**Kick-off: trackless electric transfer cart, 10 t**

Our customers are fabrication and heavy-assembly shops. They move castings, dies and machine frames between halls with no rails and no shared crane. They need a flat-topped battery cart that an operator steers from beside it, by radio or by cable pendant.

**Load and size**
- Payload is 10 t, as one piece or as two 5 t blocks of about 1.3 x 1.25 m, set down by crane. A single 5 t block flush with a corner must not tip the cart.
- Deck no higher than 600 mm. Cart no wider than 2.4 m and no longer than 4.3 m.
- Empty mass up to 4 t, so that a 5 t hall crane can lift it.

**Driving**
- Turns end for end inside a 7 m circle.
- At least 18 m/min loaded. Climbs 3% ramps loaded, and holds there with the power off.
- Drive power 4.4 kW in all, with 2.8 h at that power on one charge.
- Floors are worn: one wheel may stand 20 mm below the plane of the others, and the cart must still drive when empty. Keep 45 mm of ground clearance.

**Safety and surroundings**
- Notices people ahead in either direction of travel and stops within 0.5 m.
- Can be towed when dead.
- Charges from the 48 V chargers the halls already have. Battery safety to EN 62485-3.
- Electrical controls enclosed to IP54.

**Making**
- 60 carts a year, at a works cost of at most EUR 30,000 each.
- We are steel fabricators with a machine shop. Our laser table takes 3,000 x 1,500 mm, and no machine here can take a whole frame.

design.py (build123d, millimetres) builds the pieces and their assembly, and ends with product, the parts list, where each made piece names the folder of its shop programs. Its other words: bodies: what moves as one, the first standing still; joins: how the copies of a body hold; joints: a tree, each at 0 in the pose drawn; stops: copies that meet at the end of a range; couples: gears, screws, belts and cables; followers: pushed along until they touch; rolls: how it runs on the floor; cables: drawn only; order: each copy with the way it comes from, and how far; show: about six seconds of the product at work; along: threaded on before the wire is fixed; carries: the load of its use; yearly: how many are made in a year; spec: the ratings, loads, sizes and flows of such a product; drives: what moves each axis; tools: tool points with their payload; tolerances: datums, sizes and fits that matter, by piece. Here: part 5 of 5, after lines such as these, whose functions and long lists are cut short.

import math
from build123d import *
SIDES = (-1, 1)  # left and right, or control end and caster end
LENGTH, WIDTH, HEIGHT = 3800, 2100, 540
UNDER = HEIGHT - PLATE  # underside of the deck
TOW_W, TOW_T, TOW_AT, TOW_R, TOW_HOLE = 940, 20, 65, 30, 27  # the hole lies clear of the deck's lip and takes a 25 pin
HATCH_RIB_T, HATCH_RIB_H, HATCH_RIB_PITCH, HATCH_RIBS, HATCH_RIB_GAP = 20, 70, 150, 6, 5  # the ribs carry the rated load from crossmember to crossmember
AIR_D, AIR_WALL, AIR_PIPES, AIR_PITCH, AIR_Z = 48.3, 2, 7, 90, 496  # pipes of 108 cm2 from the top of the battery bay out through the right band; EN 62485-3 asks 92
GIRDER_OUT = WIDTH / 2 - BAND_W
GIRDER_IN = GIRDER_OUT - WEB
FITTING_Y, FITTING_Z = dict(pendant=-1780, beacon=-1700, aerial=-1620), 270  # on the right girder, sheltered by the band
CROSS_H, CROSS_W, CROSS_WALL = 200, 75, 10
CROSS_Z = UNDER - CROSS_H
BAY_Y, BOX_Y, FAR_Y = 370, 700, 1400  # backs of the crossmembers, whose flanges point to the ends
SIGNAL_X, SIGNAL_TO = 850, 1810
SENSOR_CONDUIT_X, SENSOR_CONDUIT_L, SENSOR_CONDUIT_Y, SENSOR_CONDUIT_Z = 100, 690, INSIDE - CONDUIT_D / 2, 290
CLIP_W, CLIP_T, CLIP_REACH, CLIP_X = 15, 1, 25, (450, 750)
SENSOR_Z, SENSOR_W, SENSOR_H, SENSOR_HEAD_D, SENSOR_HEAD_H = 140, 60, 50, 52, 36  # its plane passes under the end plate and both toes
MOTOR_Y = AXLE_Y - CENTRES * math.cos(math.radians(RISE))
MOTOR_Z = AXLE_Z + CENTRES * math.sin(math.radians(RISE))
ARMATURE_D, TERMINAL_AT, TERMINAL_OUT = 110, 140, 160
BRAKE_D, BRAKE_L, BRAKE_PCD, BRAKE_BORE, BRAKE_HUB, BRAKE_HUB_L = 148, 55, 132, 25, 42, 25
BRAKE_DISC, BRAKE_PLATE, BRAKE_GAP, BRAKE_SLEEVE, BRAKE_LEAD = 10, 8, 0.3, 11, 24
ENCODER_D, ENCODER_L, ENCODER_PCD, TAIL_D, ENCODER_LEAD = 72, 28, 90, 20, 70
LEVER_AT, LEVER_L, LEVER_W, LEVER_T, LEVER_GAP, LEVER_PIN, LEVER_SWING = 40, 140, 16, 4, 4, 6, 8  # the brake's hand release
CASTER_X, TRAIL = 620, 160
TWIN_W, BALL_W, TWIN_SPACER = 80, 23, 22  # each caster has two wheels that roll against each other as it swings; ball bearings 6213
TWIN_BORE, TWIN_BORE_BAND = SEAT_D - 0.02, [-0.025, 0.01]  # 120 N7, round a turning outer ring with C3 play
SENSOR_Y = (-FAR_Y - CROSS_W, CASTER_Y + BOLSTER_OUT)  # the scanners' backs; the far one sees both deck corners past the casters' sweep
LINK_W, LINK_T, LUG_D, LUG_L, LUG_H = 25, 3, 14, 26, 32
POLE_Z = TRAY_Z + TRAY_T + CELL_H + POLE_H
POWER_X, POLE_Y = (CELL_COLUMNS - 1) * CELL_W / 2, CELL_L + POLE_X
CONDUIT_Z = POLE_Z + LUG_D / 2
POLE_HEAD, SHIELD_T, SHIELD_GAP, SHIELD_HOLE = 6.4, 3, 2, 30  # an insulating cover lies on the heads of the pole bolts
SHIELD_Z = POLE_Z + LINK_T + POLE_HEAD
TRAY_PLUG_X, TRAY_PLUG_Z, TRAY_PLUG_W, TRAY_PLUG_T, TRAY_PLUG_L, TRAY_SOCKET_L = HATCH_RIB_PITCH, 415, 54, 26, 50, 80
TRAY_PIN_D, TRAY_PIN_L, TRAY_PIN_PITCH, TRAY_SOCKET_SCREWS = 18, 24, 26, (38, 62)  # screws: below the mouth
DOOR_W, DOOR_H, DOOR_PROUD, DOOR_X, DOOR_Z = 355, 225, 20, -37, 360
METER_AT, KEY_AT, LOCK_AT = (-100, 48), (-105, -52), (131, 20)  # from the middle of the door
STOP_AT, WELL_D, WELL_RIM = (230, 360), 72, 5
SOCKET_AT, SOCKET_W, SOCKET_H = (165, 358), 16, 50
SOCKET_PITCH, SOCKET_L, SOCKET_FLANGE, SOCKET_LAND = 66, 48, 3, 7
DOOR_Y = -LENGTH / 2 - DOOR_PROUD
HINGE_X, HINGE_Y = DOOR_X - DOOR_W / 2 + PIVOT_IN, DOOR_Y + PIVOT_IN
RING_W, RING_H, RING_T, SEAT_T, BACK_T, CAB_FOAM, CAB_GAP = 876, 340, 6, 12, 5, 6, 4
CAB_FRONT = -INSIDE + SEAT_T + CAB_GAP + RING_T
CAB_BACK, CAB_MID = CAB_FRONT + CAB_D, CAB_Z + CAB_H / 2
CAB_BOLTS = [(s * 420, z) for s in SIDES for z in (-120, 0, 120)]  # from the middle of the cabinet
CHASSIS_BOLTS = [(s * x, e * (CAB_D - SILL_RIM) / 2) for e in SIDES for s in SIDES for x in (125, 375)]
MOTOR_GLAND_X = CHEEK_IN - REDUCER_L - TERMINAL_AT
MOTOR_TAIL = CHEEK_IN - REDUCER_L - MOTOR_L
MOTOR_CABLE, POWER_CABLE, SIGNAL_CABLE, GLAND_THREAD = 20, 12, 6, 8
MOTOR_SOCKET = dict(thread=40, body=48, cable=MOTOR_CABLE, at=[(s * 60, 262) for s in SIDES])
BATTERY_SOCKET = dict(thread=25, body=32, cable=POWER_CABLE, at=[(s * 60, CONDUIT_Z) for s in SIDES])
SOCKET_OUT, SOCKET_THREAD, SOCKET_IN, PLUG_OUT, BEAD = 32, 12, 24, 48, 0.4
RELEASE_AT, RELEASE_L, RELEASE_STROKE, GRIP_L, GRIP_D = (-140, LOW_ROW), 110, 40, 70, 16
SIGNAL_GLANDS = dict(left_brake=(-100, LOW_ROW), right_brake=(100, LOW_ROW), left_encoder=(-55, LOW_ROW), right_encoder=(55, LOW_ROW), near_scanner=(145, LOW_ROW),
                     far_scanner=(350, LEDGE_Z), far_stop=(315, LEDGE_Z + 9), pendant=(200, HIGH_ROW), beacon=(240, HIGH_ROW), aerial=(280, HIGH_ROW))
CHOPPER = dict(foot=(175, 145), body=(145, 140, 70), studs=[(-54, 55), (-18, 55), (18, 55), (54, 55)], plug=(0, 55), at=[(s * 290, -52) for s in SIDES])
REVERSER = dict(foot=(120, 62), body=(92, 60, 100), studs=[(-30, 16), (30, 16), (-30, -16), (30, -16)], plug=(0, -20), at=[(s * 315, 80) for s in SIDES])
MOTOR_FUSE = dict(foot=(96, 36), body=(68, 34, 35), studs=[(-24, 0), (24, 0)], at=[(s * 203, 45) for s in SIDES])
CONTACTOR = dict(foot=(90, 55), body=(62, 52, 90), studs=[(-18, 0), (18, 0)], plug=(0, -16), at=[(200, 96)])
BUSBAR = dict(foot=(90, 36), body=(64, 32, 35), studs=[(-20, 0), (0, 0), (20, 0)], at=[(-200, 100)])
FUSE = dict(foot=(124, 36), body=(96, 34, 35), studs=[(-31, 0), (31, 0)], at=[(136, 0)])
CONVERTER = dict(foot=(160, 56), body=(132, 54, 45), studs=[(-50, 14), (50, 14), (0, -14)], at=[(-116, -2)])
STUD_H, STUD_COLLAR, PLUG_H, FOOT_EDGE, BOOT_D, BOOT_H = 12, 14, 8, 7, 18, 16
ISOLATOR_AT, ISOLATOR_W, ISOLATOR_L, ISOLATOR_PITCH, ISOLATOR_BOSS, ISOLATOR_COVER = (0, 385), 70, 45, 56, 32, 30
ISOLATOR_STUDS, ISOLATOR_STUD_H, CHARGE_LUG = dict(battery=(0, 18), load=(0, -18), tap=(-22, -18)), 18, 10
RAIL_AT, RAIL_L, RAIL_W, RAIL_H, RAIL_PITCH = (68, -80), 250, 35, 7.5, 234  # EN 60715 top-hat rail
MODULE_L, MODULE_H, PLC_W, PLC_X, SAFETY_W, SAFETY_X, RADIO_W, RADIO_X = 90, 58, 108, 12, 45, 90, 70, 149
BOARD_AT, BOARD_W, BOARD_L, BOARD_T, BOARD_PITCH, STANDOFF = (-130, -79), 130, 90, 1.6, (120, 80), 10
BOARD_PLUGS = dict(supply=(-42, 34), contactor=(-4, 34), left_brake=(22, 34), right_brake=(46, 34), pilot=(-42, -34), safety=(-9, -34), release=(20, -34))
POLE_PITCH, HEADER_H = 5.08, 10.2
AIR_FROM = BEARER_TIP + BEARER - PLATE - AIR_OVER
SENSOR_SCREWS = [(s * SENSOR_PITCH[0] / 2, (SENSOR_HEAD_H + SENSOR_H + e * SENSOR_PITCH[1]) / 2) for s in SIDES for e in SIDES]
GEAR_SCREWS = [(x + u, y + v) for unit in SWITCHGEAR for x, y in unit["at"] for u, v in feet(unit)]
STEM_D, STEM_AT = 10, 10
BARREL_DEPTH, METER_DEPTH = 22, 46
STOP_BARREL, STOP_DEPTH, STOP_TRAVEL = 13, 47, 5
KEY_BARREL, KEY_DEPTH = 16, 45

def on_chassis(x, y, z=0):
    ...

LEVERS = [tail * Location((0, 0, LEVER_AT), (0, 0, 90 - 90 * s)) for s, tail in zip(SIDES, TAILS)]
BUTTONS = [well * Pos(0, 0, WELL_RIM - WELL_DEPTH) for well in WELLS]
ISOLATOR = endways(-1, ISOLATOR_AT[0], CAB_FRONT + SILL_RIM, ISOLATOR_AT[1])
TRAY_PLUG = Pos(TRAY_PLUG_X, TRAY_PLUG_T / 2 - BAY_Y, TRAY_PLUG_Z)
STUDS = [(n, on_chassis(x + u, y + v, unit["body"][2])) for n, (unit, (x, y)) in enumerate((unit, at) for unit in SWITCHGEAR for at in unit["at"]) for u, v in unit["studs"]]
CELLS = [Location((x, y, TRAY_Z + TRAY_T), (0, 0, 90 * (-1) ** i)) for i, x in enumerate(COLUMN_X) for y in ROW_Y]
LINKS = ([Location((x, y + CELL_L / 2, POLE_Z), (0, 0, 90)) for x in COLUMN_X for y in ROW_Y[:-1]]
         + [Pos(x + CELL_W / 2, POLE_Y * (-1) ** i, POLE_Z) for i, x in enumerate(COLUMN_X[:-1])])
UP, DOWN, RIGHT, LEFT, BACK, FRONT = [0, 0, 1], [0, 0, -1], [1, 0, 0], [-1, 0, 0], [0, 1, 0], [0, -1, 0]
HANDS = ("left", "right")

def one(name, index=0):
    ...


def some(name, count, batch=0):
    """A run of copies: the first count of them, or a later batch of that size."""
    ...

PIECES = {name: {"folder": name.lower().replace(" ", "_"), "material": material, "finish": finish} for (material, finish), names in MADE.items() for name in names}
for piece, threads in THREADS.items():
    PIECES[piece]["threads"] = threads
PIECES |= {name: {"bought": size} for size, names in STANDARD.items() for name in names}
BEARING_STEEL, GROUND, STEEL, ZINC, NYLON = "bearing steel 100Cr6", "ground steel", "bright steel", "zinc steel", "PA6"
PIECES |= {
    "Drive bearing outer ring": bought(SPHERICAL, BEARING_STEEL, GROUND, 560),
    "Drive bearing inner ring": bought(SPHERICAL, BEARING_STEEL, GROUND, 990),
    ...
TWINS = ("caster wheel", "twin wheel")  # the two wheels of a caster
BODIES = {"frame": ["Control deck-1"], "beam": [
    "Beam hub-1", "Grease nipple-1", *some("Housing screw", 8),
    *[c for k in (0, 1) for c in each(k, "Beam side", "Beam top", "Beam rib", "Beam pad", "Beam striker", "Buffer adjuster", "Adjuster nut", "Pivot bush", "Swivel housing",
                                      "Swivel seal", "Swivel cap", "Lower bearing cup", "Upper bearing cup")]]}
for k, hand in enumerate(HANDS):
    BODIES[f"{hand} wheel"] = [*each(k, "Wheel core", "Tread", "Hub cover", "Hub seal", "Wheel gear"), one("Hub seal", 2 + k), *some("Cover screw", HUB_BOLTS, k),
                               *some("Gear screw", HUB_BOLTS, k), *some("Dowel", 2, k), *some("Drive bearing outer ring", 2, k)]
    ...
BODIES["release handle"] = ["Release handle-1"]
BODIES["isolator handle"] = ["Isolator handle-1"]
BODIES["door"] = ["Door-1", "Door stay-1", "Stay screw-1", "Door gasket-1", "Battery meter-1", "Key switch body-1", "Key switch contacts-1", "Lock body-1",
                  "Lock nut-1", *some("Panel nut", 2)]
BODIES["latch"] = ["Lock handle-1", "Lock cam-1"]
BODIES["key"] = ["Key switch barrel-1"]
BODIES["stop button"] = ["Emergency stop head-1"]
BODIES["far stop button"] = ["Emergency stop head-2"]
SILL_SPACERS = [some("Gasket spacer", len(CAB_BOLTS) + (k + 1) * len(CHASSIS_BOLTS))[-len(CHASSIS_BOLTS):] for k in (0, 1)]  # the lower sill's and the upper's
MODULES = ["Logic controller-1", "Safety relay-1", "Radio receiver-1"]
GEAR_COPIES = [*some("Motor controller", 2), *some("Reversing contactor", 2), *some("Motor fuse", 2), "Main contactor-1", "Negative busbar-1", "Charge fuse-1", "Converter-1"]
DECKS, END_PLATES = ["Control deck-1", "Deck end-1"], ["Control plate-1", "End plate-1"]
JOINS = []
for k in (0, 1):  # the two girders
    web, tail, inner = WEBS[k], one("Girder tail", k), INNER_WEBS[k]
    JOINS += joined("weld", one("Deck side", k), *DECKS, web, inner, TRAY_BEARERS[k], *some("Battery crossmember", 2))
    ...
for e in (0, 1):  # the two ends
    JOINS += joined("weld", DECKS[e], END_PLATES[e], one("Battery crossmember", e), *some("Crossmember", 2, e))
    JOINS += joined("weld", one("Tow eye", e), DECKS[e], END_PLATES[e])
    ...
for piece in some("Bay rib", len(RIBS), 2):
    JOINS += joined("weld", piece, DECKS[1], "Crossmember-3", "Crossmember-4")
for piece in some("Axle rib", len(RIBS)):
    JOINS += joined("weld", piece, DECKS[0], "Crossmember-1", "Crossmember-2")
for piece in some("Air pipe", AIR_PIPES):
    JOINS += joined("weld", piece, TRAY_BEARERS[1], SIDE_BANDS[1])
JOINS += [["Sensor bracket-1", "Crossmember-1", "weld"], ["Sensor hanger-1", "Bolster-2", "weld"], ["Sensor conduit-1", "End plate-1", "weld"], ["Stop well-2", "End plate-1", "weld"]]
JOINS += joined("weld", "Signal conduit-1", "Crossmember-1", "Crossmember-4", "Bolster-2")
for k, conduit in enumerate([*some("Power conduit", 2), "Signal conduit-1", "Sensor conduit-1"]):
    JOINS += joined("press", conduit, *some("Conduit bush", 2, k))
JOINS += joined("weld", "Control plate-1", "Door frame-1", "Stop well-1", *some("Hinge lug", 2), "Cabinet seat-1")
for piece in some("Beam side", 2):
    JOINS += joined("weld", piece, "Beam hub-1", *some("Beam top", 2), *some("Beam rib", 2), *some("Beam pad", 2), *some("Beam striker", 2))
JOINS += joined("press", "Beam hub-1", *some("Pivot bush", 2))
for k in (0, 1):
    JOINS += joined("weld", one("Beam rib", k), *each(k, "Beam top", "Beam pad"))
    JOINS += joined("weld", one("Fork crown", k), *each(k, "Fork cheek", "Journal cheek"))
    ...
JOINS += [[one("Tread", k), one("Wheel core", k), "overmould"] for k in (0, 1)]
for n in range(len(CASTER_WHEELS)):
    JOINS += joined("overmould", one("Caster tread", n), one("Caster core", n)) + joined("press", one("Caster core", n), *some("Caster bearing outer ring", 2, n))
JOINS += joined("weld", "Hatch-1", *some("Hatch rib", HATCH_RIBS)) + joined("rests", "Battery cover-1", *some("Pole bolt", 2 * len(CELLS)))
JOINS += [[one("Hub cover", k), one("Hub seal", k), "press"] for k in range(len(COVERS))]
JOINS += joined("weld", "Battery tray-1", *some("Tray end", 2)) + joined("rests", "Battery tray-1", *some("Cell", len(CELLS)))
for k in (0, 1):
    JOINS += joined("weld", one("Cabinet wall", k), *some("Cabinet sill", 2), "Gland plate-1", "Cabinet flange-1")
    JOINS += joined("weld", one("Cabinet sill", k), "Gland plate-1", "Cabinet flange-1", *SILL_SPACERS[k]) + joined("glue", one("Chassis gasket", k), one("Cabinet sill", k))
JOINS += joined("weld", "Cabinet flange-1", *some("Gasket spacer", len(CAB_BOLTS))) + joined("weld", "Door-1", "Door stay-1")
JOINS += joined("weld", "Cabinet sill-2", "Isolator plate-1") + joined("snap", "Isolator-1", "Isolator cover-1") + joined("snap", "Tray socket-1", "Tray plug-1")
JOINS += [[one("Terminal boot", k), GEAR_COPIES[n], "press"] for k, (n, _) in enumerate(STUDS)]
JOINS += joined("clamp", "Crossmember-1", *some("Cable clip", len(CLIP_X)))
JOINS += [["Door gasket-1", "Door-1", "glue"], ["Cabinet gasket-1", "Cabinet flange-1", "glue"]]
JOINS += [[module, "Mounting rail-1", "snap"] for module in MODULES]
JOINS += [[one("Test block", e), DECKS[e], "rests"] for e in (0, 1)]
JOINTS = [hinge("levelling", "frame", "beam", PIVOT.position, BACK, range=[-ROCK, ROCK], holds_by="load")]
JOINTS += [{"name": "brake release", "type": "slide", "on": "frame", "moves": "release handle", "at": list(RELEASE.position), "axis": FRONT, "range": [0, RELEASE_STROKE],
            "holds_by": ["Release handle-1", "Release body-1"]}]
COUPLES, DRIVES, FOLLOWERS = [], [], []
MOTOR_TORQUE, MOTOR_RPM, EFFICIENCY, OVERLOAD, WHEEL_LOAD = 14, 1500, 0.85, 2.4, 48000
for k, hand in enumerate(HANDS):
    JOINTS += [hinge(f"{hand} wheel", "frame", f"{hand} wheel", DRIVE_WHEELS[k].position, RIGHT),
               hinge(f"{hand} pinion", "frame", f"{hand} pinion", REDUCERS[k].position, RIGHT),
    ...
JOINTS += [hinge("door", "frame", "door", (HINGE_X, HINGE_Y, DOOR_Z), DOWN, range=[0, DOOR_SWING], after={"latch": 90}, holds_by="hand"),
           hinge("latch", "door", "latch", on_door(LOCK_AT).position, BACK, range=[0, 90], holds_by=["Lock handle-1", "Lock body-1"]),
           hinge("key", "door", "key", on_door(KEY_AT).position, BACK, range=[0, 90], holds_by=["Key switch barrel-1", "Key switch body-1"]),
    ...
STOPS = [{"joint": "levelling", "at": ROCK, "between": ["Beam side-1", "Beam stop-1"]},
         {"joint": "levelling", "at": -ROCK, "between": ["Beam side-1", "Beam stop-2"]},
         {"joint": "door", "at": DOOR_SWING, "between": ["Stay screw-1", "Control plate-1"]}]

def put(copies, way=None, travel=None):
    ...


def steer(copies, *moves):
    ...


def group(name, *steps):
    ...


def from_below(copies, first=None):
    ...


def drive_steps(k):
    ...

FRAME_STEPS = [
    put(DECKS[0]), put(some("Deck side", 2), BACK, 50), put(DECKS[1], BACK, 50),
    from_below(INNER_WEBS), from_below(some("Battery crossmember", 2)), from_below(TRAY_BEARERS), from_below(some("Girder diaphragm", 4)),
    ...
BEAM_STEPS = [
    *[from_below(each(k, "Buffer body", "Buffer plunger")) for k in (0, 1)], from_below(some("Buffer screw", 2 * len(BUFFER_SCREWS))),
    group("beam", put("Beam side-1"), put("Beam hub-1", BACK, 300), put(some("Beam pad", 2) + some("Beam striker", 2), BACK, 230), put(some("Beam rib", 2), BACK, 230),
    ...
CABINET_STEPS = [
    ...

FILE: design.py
    group("chassis", put("Chassis-1"), put(GEAR_COPIES, UP, 130), put(some("Foot screw", len(GEAR_SCREWS)), UP, 130), put("Mounting rail-1", UP, 130),
          put(some("Rail screw", 2), UP, 130), put(MODULES, UP, 130), put(some("Standoff", 4), UP, 130),
          put("Relay board-1", UP, 130), put(some("Board screw", 4), UP, 130), put(some("Terminal boot", len(STUDS)), UP, 130)),
    group("cabinet", put("Cabinet sill-1"), put(some("Cabinet wall", 2), UP, 30), group("cabinet top", put("Cabinet sill-2"), put("Isolator plate-1", DOWN, 30)),
          put("@cabinet top", UP, 200), put("Gland plate-1", BACK, 30), put("Cabinet flange-1", FRONT, 30),
          put(some("Gasket spacer", len(CAB_BOLTS)), FRONT, 30), put(SILL_SPACERS[0], DOWN, 30), put(SILL_SPACERS[1], UP, 30),
          put("Cabinet gasket-1", FRONT, 30), put("Chassis gasket-1", DOWN, 30), put("Chassis gasket-2", UP, 30),
          steer(["Isolator-1", "Isolator cover-1"], (0, 30, 0), (0, 0, 200)), put(some("Isolator screw", 4), FRONT, 60), put("Isolator handle-1", FRONT, 60),
          put([*some("Motor socket", 2), *some("Battery socket", 2), *some("Signal gland", len(SIGNAL_GLANDS))], BACK, 40), put(some("Socket nut", 2), FRONT, 340),
          put(["Release body-1", "Release handle-1"], FRONT, 340)),
    from_below("@cabinet", (0, 50, 0)), put(some("Cabinet bolt", len(CAB_BOLTS)), BACK, 40),
    from_below(some("Motor plug", 2), (0, -40, 0)), from_below(some("Battery plug", 2), (0, -100, 0)),
    from_below("@chassis"), from_below(some("Chassis bolt", len(CHASSIS_BOLTS))),
    put("Cabinet lid-1", UP, 60), put(some("Lid bolt", len(CHASSIS_BOLTS)), UP, 60), put("Service hatch-1", UP, 40), put(some("Hatch screw", 2, 2), UP, 40),
    put(["Pendant socket-1", "Flashing buzzer-1", "Aerial-1"], RIGHT, 120),
    from_below(some("Obstacle sensor", 2)), *[from_below(some("Sensor screw", len(SENSOR_SCREWS), e), (0, -30 * SIDES[e], 0)) for e in (0, 1)],
    from_below(some("Cable clip", len(CLIP_X)), (0, -45, 0)),
]

BATTERY_STEPS = [
    put("Tray socket-1", UP, 250), put(some("Tray socket screw", 2), BACK, 60),
    group("battery", put("Battery tray-1"), put("Tray end-1", FRONT, 30), put("Tray end-2", BACK, 30), *[put(cell, UP, 400) for cell in some("Cell", len(CELLS))],
          put(some("Cell link", len(LINKS)) + some("Cable lug", 2) + ["Battery fuse-1"], UP, 50), put(some("Pole bolt", 2 * len(CELLS)), UP, 50)),
    put("@battery", UP, 500), put(some("Tray bolt", 4), UP, 150), put("Battery cover-1", UP, 150), put("Tray plug-1", UP, 160),
    group("hatch", put("Hatch-1"), put(some("Hatch rib", HATCH_RIBS), DOWN, 30)), put("@hatch", UP, 110), put(some("Hatch screw", 4), UP, 40),
]
ORDER = FRAME_STEPS + drive_steps(0) + drive_steps(1) + BEAM_STEPS + CABINET_STEPS + BATTERY_STEPS + [put(some("Test block", 2), UP, 100)]


# ---------------------------------------------------------------- cables
BATTERY_LEAD, MOTOR_LEAD, CHARGE_LEAD, CONTROL_LEAD = 10, 8, 7, 4  # inside the cabinet: 35, 16, 10 and up to 2 x 0.75 mm2; a signal cable has 4 x 0.75 to 12 x 0.14, as listed below
SOCKET_END = CAB_BACK + BACK_T + SOCKET_OUT
RED, BLACK, ORANGE, PALE = "red rubber", "black rubber", "orange rubber", "grey rubber"


def cable(d, finish, *corners, body="frame", bend=3.5):
    """Straight runs from corner to corner, each corner rounded to that many diameters."""
    points = [Vector(corner) for corner in corners]
    ways = [(b - a).normalized() for a, b in zip(points, points[1:])]
    through = [(points[0], ways[0])]
    for corner, before, after in zip(points[1:], ways, ways[1:]):
        half = math.radians(before.get_angle(after)) / 2
        tangent, bulge = bend * d * math.tan(half), bend * d * (1 / math.cos(half) - 1)
        through += [(corner - before * tangent, before), (corner + (after - before).normalized() * bulge, (before + after).normalized()), (corner + after * tangent, after)]
    through.append((points[-1], ways[-1]))
    return {"d": d, "finish": finish, "through": [[body, list(point), list(way)] for point, way in through]}


def bridge(d, finish, first, last, z):
    """A lead that rises from the end of one run, crosses the cabinet at that height and drops to the start of another."""
    return cable(d, finish, *first, (*first[-1][:2], z), (*last[0][:2], z), *last)


def terminal(unit, number=None, k=0):
    """The top of a stud, or of the control plug, on a piece of switchgear."""
    (x, y), (u, v) = unit["at"][k], unit["plug"] if number is None else unit["studs"][number]
    return [tuple(on_chassis(x + u, y + v, unit["body"][2] + (PLUG_H if number is None else STUD_H)).position)]


def board_plug(name, pair=0):
    x, y = BOARD_PLUGS[name]
    return [tuple(on_chassis(BOARD_AT[0] + x + 2 * POLE_PITCH * pair, BOARD_AT[1] + y, STANDOFF + BOARD_T + HEADER_H).position)]


def module_plug(x, row, number, tier=0):
    """A terminal in the front (-1) or back (1) row of a rail module, counted from its middle, in the inner (-1), middle or outer (1) tier."""
    return [tuple(on_chassis(x + 10 * number, RAIL_AT[1] + row * (MODULE_L / 2 - 11 + 7 * tier), RAIL_H + MODULE_H - 24).position)]


def through_gland(name):
    """The corners before and behind a gland."""
    x, z = SIGNAL_GLANDS[name]
    return [(x, CAB_BACK + 64, z), (x, CAB_BACK - GLAND_THREAD - 3 * SIGNAL_CABLE, z)]


def from_web(name):
    """From a fitting on the right girder, round the back of the cabinet and in through its gland."""
    lane = 10 * list(FITTING_Y).index(name)
    outside, inside = through_gland(name)
    x, z = GIRDER_IN - 80 + lane, FITTING_Z + lane
    return [(GIRDER_OUT - BARREL_DEPTH, FITTING_Y[name], FITTING_Z), (x, FITTING_Y[name], FITTING_Z), (x, outside[1], z), (*outside[:2], z), outside, inside]


def from_plug(socket, k, reach, across=0, up=0):
    x, z = socket["at"][k]
    return [(x + across, CAB_BACK - PLUG_OUT - y, z + up) for y in (0, reach)]


def safety_plug(row, number, tier=0):
    """One of six places in a row of the safety relay."""
    return module_plug(SAFETY_X, row, 0.7 * (number - 2.5), tier)


def from_isolator(stud, reach, aside=0):
    x, y = ISOLATOR_STUDS[stud]
    return [tuple((ISOLATOR * Pos(x + aside, y, -ISOLATOR_L - ISOLATOR_STUD_H - out)).position) for out in (0, reach)]


def from_behind(x, y, z, reach):
    return [(x, y, z), (x, y + reach, z)]


def tray_contact(k, z):
    """Minus or plus of the battery's connector, that far above the socket's mouth."""
    return tuple((TRAY_PLUG * Pos(SIDES[k] * TRAY_PIN_PITCH / 2, 0, z)).position)


def battery_lead(k):
    """The battery's own lead: up from its lug, in a slack loop over the cover, and down into the plug."""
    pole, (x, y, z), lug_y = SIDES[k] * POWER_X, tray_contact(k, TRAY_PLUG_L), -POLE_Y - LUG_L
    high, low, loop_y = UNDER - 22, SHIELD_Z + SHIELD_T + POWER_CABLE / 2, -50
    return cable(POWER_CABLE, (BLACK, RED)[k], (pole, lug_y, POLE_Z + LUG_H), (pole, lug_y, high), (pole, lug_y + 60, high), (pole, loop_y - 60, low), (pole, loop_y, low),
                 (x, loop_y, low), (x, loop_y - 60, low), (x, lug_y + 60, high), (x, y, high), (x, y, z))


def battery_cable(k):
    """From under the tray's socket, along the crossmember and through a conduit to the cabinet."""
    (x, z), lane, turn = BATTERY_SOCKET["at"][k], SIDES[k] * POWER_X, -FAR_Y - CROSS_W
    start, drop_y, low = tray_contact(k, -TRAY_SOCKET_L), 50 - BAY_Y, CROSS_Z - 40
    return cable(POWER_CABLE, (BLACK, RED)[k], start, (*start[:2], low), (lane, drop_y, low), (lane, drop_y, z), (lane, turn, z), (x, turn, z), (x, SOCKET_END, z))


def release_cables():
    """One Bowden cable works both brakes: its sheath pushes the left lever and its wire pulls the right one."""
    (x, z), tips = RELEASE_AT, [(lever * Pos(LEVER_L, 0, 0)).position for lever in LEVERS]
    wide, high = tips[0].X - 110, tips[0].Z
    way = cable(SIGNAL_CABLE, BLACK, (x, CAB_BACK + GLAND_THREAD, z), (x, 40 - FAR_Y, z), (wide, MOTOR_Y - 110, high), (wide, MOTOR_Y, high), (tips[0].X - LEVER_T, MOTOR_Y, high), bend=10)
    *run, (_, end, _) = [["release handle", [x, CAB_BACK - STEM_AT, z], BACK], *way["through"]]
    return [way | {"through": [*run, ["left brake lever", end, RIGHT]]},
            {"d": 2, "finish": STEEL, "through": [*run, *[[f"{hand} brake lever", list(tip), RIGHT] for hand, tip in zip(HANDS, tips)]]}]


def from_door(at, depth, aside, d):
    """From the back of a device on the door to a corner behind it."""
    return from_behind(DOOR_X + at[0] + aside, DOOR_Y + depth, DOOR_Z + at[1], 4 * d)


def door_cable(start, z, rest):
    """From a device on the door to a loop beside the hinge, and on into the cabinet."""
    on_the_door = cable(rest["d"], rest["finish"], *start, (*start[-1][:2], z), body="door")
    return on_the_door | {"through": on_the_door["through"] + rest["through"]}


def key_cable(aside, d, finish, behind, z, end):
    """From one of the key's contacts, over its loop, and across the cabinet at that height."""
    loop = (HINGE_X + 30 + aside, CAB_FRONT + behind, DOOR_Z - 10)
    return door_cable(from_door(KEY_AT, KEY_DEPTH, aside, d), loop[2], bridge(d, finish, [loop], end, z))


# Supply rails and what hangs on them:
#   48 V, 24 cells of 250 Ah, 110 A rated and 265 A for 10 s: 125 A fuse in the middle of the string, 35 mm2 leads to the tray's 175 A plug and socket, 35 mm2 cables
#     and their connectors, isolator, main contactor, negative busbar. Neither pole touches the frame, every stud is covered, and no mains comes aboard.
#     Each motor (55 A, held to 132 A): 80 A fuse, 275 A controller, 150 A reversing contactor, 150 A connector and a 4 x 16 mm2 cable to its armature and field.
#       The controller's A2 lead brakes that motor by plugging, so each wheel can be slowed by itself.
#     Charging socket (50 A): through a 63 A fuse to the battery's side of the isolator, and to the busbar.
#     The isolator's fused tap feeds only the key's supply contact (3.3 A). Converter and battery meter lie behind it, so at off nothing draws current;
#       left on, the converter cuts out under 44 V.
#   24 V, 8.3 A, from the converter: relay board (4 A) and logic controller (1.5 A), which feeds the radio receiver, pendant, scanners and beacon.
#     The charger's plug closes the pilot contact, relay K1 pulls in, and its NC contact takes the supply off the safety relay, the contactor and the brakes.
#     Safety relay: every stop has inputs of its own, and none passes through the logic controller. Cores of its cables:
#       each emergency stop 4 (two channels); key 4 (selects radio or pendant; 2 run on to the logic controller with the pendant's); radio receiver 6 (two stop relays, start relay);
#       pendant 12 (two stop channels 4, start button 2, and 6 that run on to the logic controller: supply 2, speed and steering 2, direction 2);
#       each scanner 8 (supply 2, stop outputs 2, slow output 1, field choice 3); brake release's switch 2; the contactor's mirror contact 2; relay board 4;
#       logic controller 12 (enable 2, and the scanners' supply, slow outputs and field choice).
#       It closes only on the start button of the transmitter or the pendant, which the operator carries, and only if the mirror contact shows the contactor open.
#       Its first contact feeds the main contactor's coil (0.5 A), its second the brakes, its third the controllers' enable.
#     Each brake (1.7 A): its own relay, K2 or K3, fed from that second contact and released by the logic controller (3 cores), so the cart can pivot on one held wheel.
#     Logic controller: it takes speed and steering from the radio receiver (6 cores) or the pendant, as the key selects, compares them with each encoder (8 cores), and sets each motor
#       controller by an analogue output of its own (4 screened cores: 0 to 5 V and its return, enable and its return). Reversing coils (3 cores) and beacon are on its relays.
CABLES = [
    battery_lead(0), battery_lead(1), battery_cable(0), battery_cable(1), *release_cables(),
    cable(BATTERY_LEAD, RED, *from_plug(BATTERY_SOCKET, 1, 30), *from_isolator("battery", 45)[::-1]),
    bridge(BATTERY_LEAD, BLACK, from_plug(BATTERY_SOCKET, 0, 40), terminal(BUSBAR, 1), 360),
    cable(BATTERY_LEAD, RED, *from_isolator("load", 65), (*terminal(CONTACTOR, 0)[0][:2], from_isolator("load", 0)[0][2]), *terminal(CONTACTOR, 0)),
    cable(CHARGE_LEAD, RED, *from_isolator("battery", 40, CHARGE_LUG), (*terminal(FUSE, 0)[0][:2], from_isolator("battery", 0)[0][2]), *terminal(FUSE, 0)),
    key_cable(0, CONTROL_LEAD, RED, 60, 310, from_isolator("tap", 35)[::-1]), key_cable(-10, CONTROL_LEAD, RED, 70, 296, terminal(CONVERTER, 0)),
    key_cable(10, SIGNAL_CABLE, PALE, 50, 300, safety_plug(-1, 1)),
    cable(CONTROL_LEAD, RED, *from_behind(DOOR_X + KEY_AT[0] - 10, DOOR_Y + KEY_DEPTH, DOOR_Z + KEY_AT[1] + 15, 32),
          *from_behind(DOOR_X + METER_AT[0] - 5, DOOR_Y + METER_DEPTH, DOOR_Z + METER_AT[1], 31)[::-1], body="door"),
    door_cable(from_door(METER_AT, METER_DEPTH, 5, CONTROL_LEAD), DOOR_Z + 20, bridge(CONTROL_LEAD, BLACK, [(HINGE_X + 70, CAB_FRONT + 90, DOOR_Z + 20)], terminal(BUSBAR, 0), 415)),
    bridge(CONTROL_LEAD, BLACK, terminal(BUSBAR, 0), terminal(CONVERTER, 1), 275),
    bridge(CONTROL_LEAD, PALE, terminal(CONVERTER, 2), board_plug("supply"), 268), bridge(CONTROL_LEAD, PALE, terminal(CONVERTER, 2), module_plug(PLC_X, 1, -5), 280),
    bridge(CONTROL_LEAD, PALE, board_plug("contactor"), terminal(CONTACTOR), 344), bridge(SIGNAL_CABLE, PALE, board_plug("release"), module_plug(PLC_X, -1, -4), 256),
    bridge(SIGNAL_CABLE, PALE, module_plug(RADIO_X, -1, -1, 1), module_plug(PLC_X, -1, 2, 1), 266), bridge(SIGNAL_CABLE, PALE, module_plug(RADIO_X, -1, 1), safety_plug(-1, 5), 254),
    bridge(SIGNAL_CABLE, PALE, board_plug("safety"), safety_plug(-1, 0), 280), bridge(CONTROL_LEAD, PALE, terminal(CONTACTOR), safety_plug(1, 5), 318),
    bridge(SIGNAL_CABLE, PALE, safety_plug(1, 1, -1), module_plug(PLC_X, 1, 1, -1), 254),
    bridge(SIGNAL_CABLE, PALE, from_behind(STOP_AT[0], BUTTONS[0].position.Y + STOP_DEPTH, STOP_AT[1], 25), safety_plug(-1, 4), 420),
    bridge(CONTROL_LEAD, PALE, [(RELEASE_AT[0] - 5, CAB_BACK - 30, RELEASE_AT[1] - 17), (RELEASE_AT[0] - 25, CAB_BACK - 30, RELEASE_AT[1] - 17)], safety_plug(1, 0), 450),
    bridge(CONTROL_LEAD, PALE, from_behind(SOCKET_AT[0], SOCKET_L - LENGTH / 2, SOCKET_AT[1], 30), board_plug("pilot"), 483),
    bridge(CHARGE_LEAD, RED, from_behind(SOCKET_AT[0], SOCKET_L - LENGTH / 2, SOCKET_AT[1] + 14, 45), terminal(FUSE, 1), 455),
    bridge(CHARGE_LEAD, BLACK, from_behind(SOCKET_AT[0], SOCKET_L - LENGTH / 2, SOCKET_AT[1] - 14, 60), terminal(BUSBAR, 2), 470),
    bridge(SIGNAL_CABLE, PALE, from_web("pendant"), safety_plug(-1, 3), 476), bridge(SIGNAL_CABLE, PALE, safety_plug(-1, 2, -1), module_plug(PLC_X, -1, 0, -1), 262),
    bridge(SIGNAL_CABLE, PALE, from_web("beacon"), module_plug(PLC_X, 1, 0), 464), bridge(SIGNAL_CABLE, BLACK, from_web("aerial"), module_plug(RADIO_X, 1, 2), 438),
]
for k, s in enumerate(SIDES):
    hand, (socket_x, socket_z) = HANDS[k], MOTOR_SOCKET["at"][k]
    battery_minus, plug_braking, motor_minus, battery_plus = [terminal(CHOPPER, n, k) for n in range(4)[::s]]
    fuse_in, fuse_out = [terminal(MOTOR_FUSE, n, k) for n in (0, 1)[::s]]
    field_1, field_2, armature_1, armature_2 = [from_plug(MOTOR_SOCKET, k, reach, s * across, up) for reach, up in ((30, 9), (42, -9)) for across in (9, -9)]
    back_in, back_out, front_in, front_out = [terminal(REVERSER, n + row, k) for row in (0, 2) for n in (0, 1)[::s]]
    CABLES += [
        cable(MOTOR_CABLE, ORANGE, (s * MOTOR_GLAND_X, MOTOR_Y - TERMINAL_OUT, MOTOR_Z), (s * MOTOR_GLAND_X, MOTOR_Y - TERMINAL_OUT - 46, MOTOR_Z),
              (socket_x, SOCKET_END + 46, socket_z), (socket_x, SOCKET_END, socket_z)),
        bridge(MOTOR_LEAD, RED, terminal(CONTACTOR, 1), fuse_in, 338 - 4 * s), bridge(MOTOR_LEAD, RED, fuse_out, battery_plus, 304),
        bridge(MOTOR_LEAD, BLACK, terminal(BUSBAR, 2 * k), battery_minus, 334), bridge(MOTOR_LEAD, RED, armature_1, battery_plus, 334),
        bridge(MOTOR_LEAD, ORANGE, armature_2, front_in, 342), bridge(MOTOR_LEAD, ORANGE, front_in, plug_braking, 333),
        bridge(MOTOR_LEAD, ORANGE, field_1, back_in, 333), bridge(MOTOR_LEAD, ORANGE, field_2, back_out, 342), bridge(MOTOR_LEAD, BLACK, front_out, motor_minus, 333),
        bridge(SIGNAL_CABLE, PALE, module_plug(PLC_X, 1, 2 * s), terminal(CHOPPER, k=k), 294), bridge(SIGNAL_CABLE, PALE, module_plug(PLC_X, 1, 3 * s), terminal(REVERSER, k=k), 352),
    ]
    for name, lead, body_d, end, height in ((f"{hand}_brake", BRAKE_LEAD, BRAKE_D, board_plug(f"{hand}_brake"), 392),
                                            (f"{hand}_encoder", ENCODER_LEAD, ENCODER_D, module_plug(PLC_X, 1, 4 * s), 382)):
        x, (gland_x, gland_z) = s * (MOTOR_TAIL - lead), SIGNAL_GLANDS[name]
        CABLES.append(bridge(SIGNAL_CABLE, PALE, [(x, MOTOR_Y - body_d / 2, MOTOR_Z), (x, MOTOR_Y - 110, MOTOR_Z), (gland_x, 50 - FAR_Y, gland_z), through_gland(name)[1]], end, height))
SCANNER_TOP, LEDGE_Y = SENSOR_Z + SENSOR_HEAD_H / 2 + SENSOR_H, CLIP_REACH - FAR_Y - CROSS_W
NEAR_Y, FAR_SCANNER_Y = [y + e * SENSOR_W / 2 for e, y in zip(SIDES, SENSOR_Y)]
NEAR, FAR_STOP_Y = through_gland("near_scanner"), BUTTONS[1].position.Y - STOP_DEPTH
CABLE_ASIDE = 2.3  # the cables of the far scanner and the far stop button share their conduits


def from_far_end(gland, way, ledge_y):
    """From the caster end through both conduits, along the crossmember and in through a gland."""
    aside, inside = way * CABLE_ASIDE, through_gland(gland)[1]
    x, y, low, high = SIGNAL_X - aside, SENSOR_CONDUIT_Y + aside, SENSOR_CONDUIT_Z + aside, CONDUIT_Z + aside
    return [(SENSOR_CONDUIT_X / 2, y, low), (x, y, low), (x, y, high), (x, ledge_y, high), (x, ledge_y, inside[2]), (inside[0], ledge_y, inside[2]), inside]

CABLES += [
    bridge(SIGNAL_CABLE, PALE, [(0, NEAR_Y, SCANNER_TOP), (0, NEAR_Y, SCANNER_TOP + 24), (*NEAR[0][:2], SCANNER_TOP + 24), *NEAR], safety_plug(1, 2), 384),
    bridge(SIGNAL_CABLE, PALE, [(0, FAR_SCANNER_Y, SCANNER_TOP), (0, FAR_SCANNER_Y, SENSOR_CONDUIT_Z), *from_far_end("far_scanner", -1, LEDGE_Y)], safety_plug(1, 3), 426),
    bridge(SIGNAL_CABLE, PALE, [*from_behind(-STOP_AT[0], FAR_STOP_Y, STOP_AT[1], -28), (-STOP_AT[0], FAR_STOP_Y - 28, SENSOR_CONDUIT_Z),
                                *from_far_end("far_stop", 1, LEDGE_Y - 8)], safety_plug(1, 4), 432),
]

product = {
    "name": "Trackless electric transfer cart, 10 t",
    "yearly": 60,
    "pieces": PIECES,
    "bodies": BODIES,
    "joins": JOINS,
    "joints": JOINTS,
    "stops": STOPS,
    # Each gear is centred by its pilot and screwed tight; then its two dowel holes are reamed through into the core, and the dowels are driven in with a collared drift.
    "tolerances": {"together": [["Wheel gear", "Wheel core"]],
                   "Caster core": {"features": [{"at": [TWIN_BORE / 2, 0, e * (TWIN_SPACER + BALL_W) / 2], "size": TWIN_BORE_BAND} for e in SIDES]}},
    "couples": COUPLES,
    "followers": FOLLOWERS,
    "drives": DRIVES,
    "rolls": {"along": BACK, "wheels": [[f"{hand} wheel", one("Tread", k)] for k, hand in enumerate(HANDS)]
              + [[f"{hand} {twin}", one("Caster tread", n)] for k, hand in enumerate(HANDS) for n, twin in enumerate(TWINS, 2 * k)]},
    "tools": [{"on": "Hatch-1", "at": [0, 0, HEIGHT], "payload_kg": 10000}],
    "carries": [{"on": DECKS, "newtons": 98100}, {"on": ["Hatch-1"], "newtons": 98100}, {"on": ["Service hatch-1"], "newtons": 49050}],
    "cables": CABLES,
    "order": ORDER,
    "show": [{"move": {"key": 45}, "seconds": 0.4}, {"move": {"roll": 800}, "seconds": 2.4},
             {"move": {"roll": 800 - math.pi * TRAIL, "left swivel": 180, "right swivel": -180}, "seconds": 1.2}, {"move": {"roll": 0}, "seconds": 2}],
    # Only the cabinet is IP54; the battery stands in an open, aired tray
    "spec": {"size": [WIDTH, LENGTH + 2 * (TOW_AT + TOW_R), None], "grams": 3_200_000, "volts": 48, "watts": 4400, "run_hours": 2.8, "ip": 54,
             "flows": [{"of": "air", "bar": 0, "in": [AIR_FROM + 5, 0, AIR_Z], "out": [WIDTH / 2 - 5, 0, AIR_Z], "bore": AIR_D - 2 * AIR_WALL - 1}],
             "loads": [{"on": core, "newtons": WHEEL_LOAD, "way": UP} for core in ("Wheel core-2", "Caster core-3")] + [{"joint": "right wheel", "newton_metres": DRIVES[1]["rated"]}]},
}
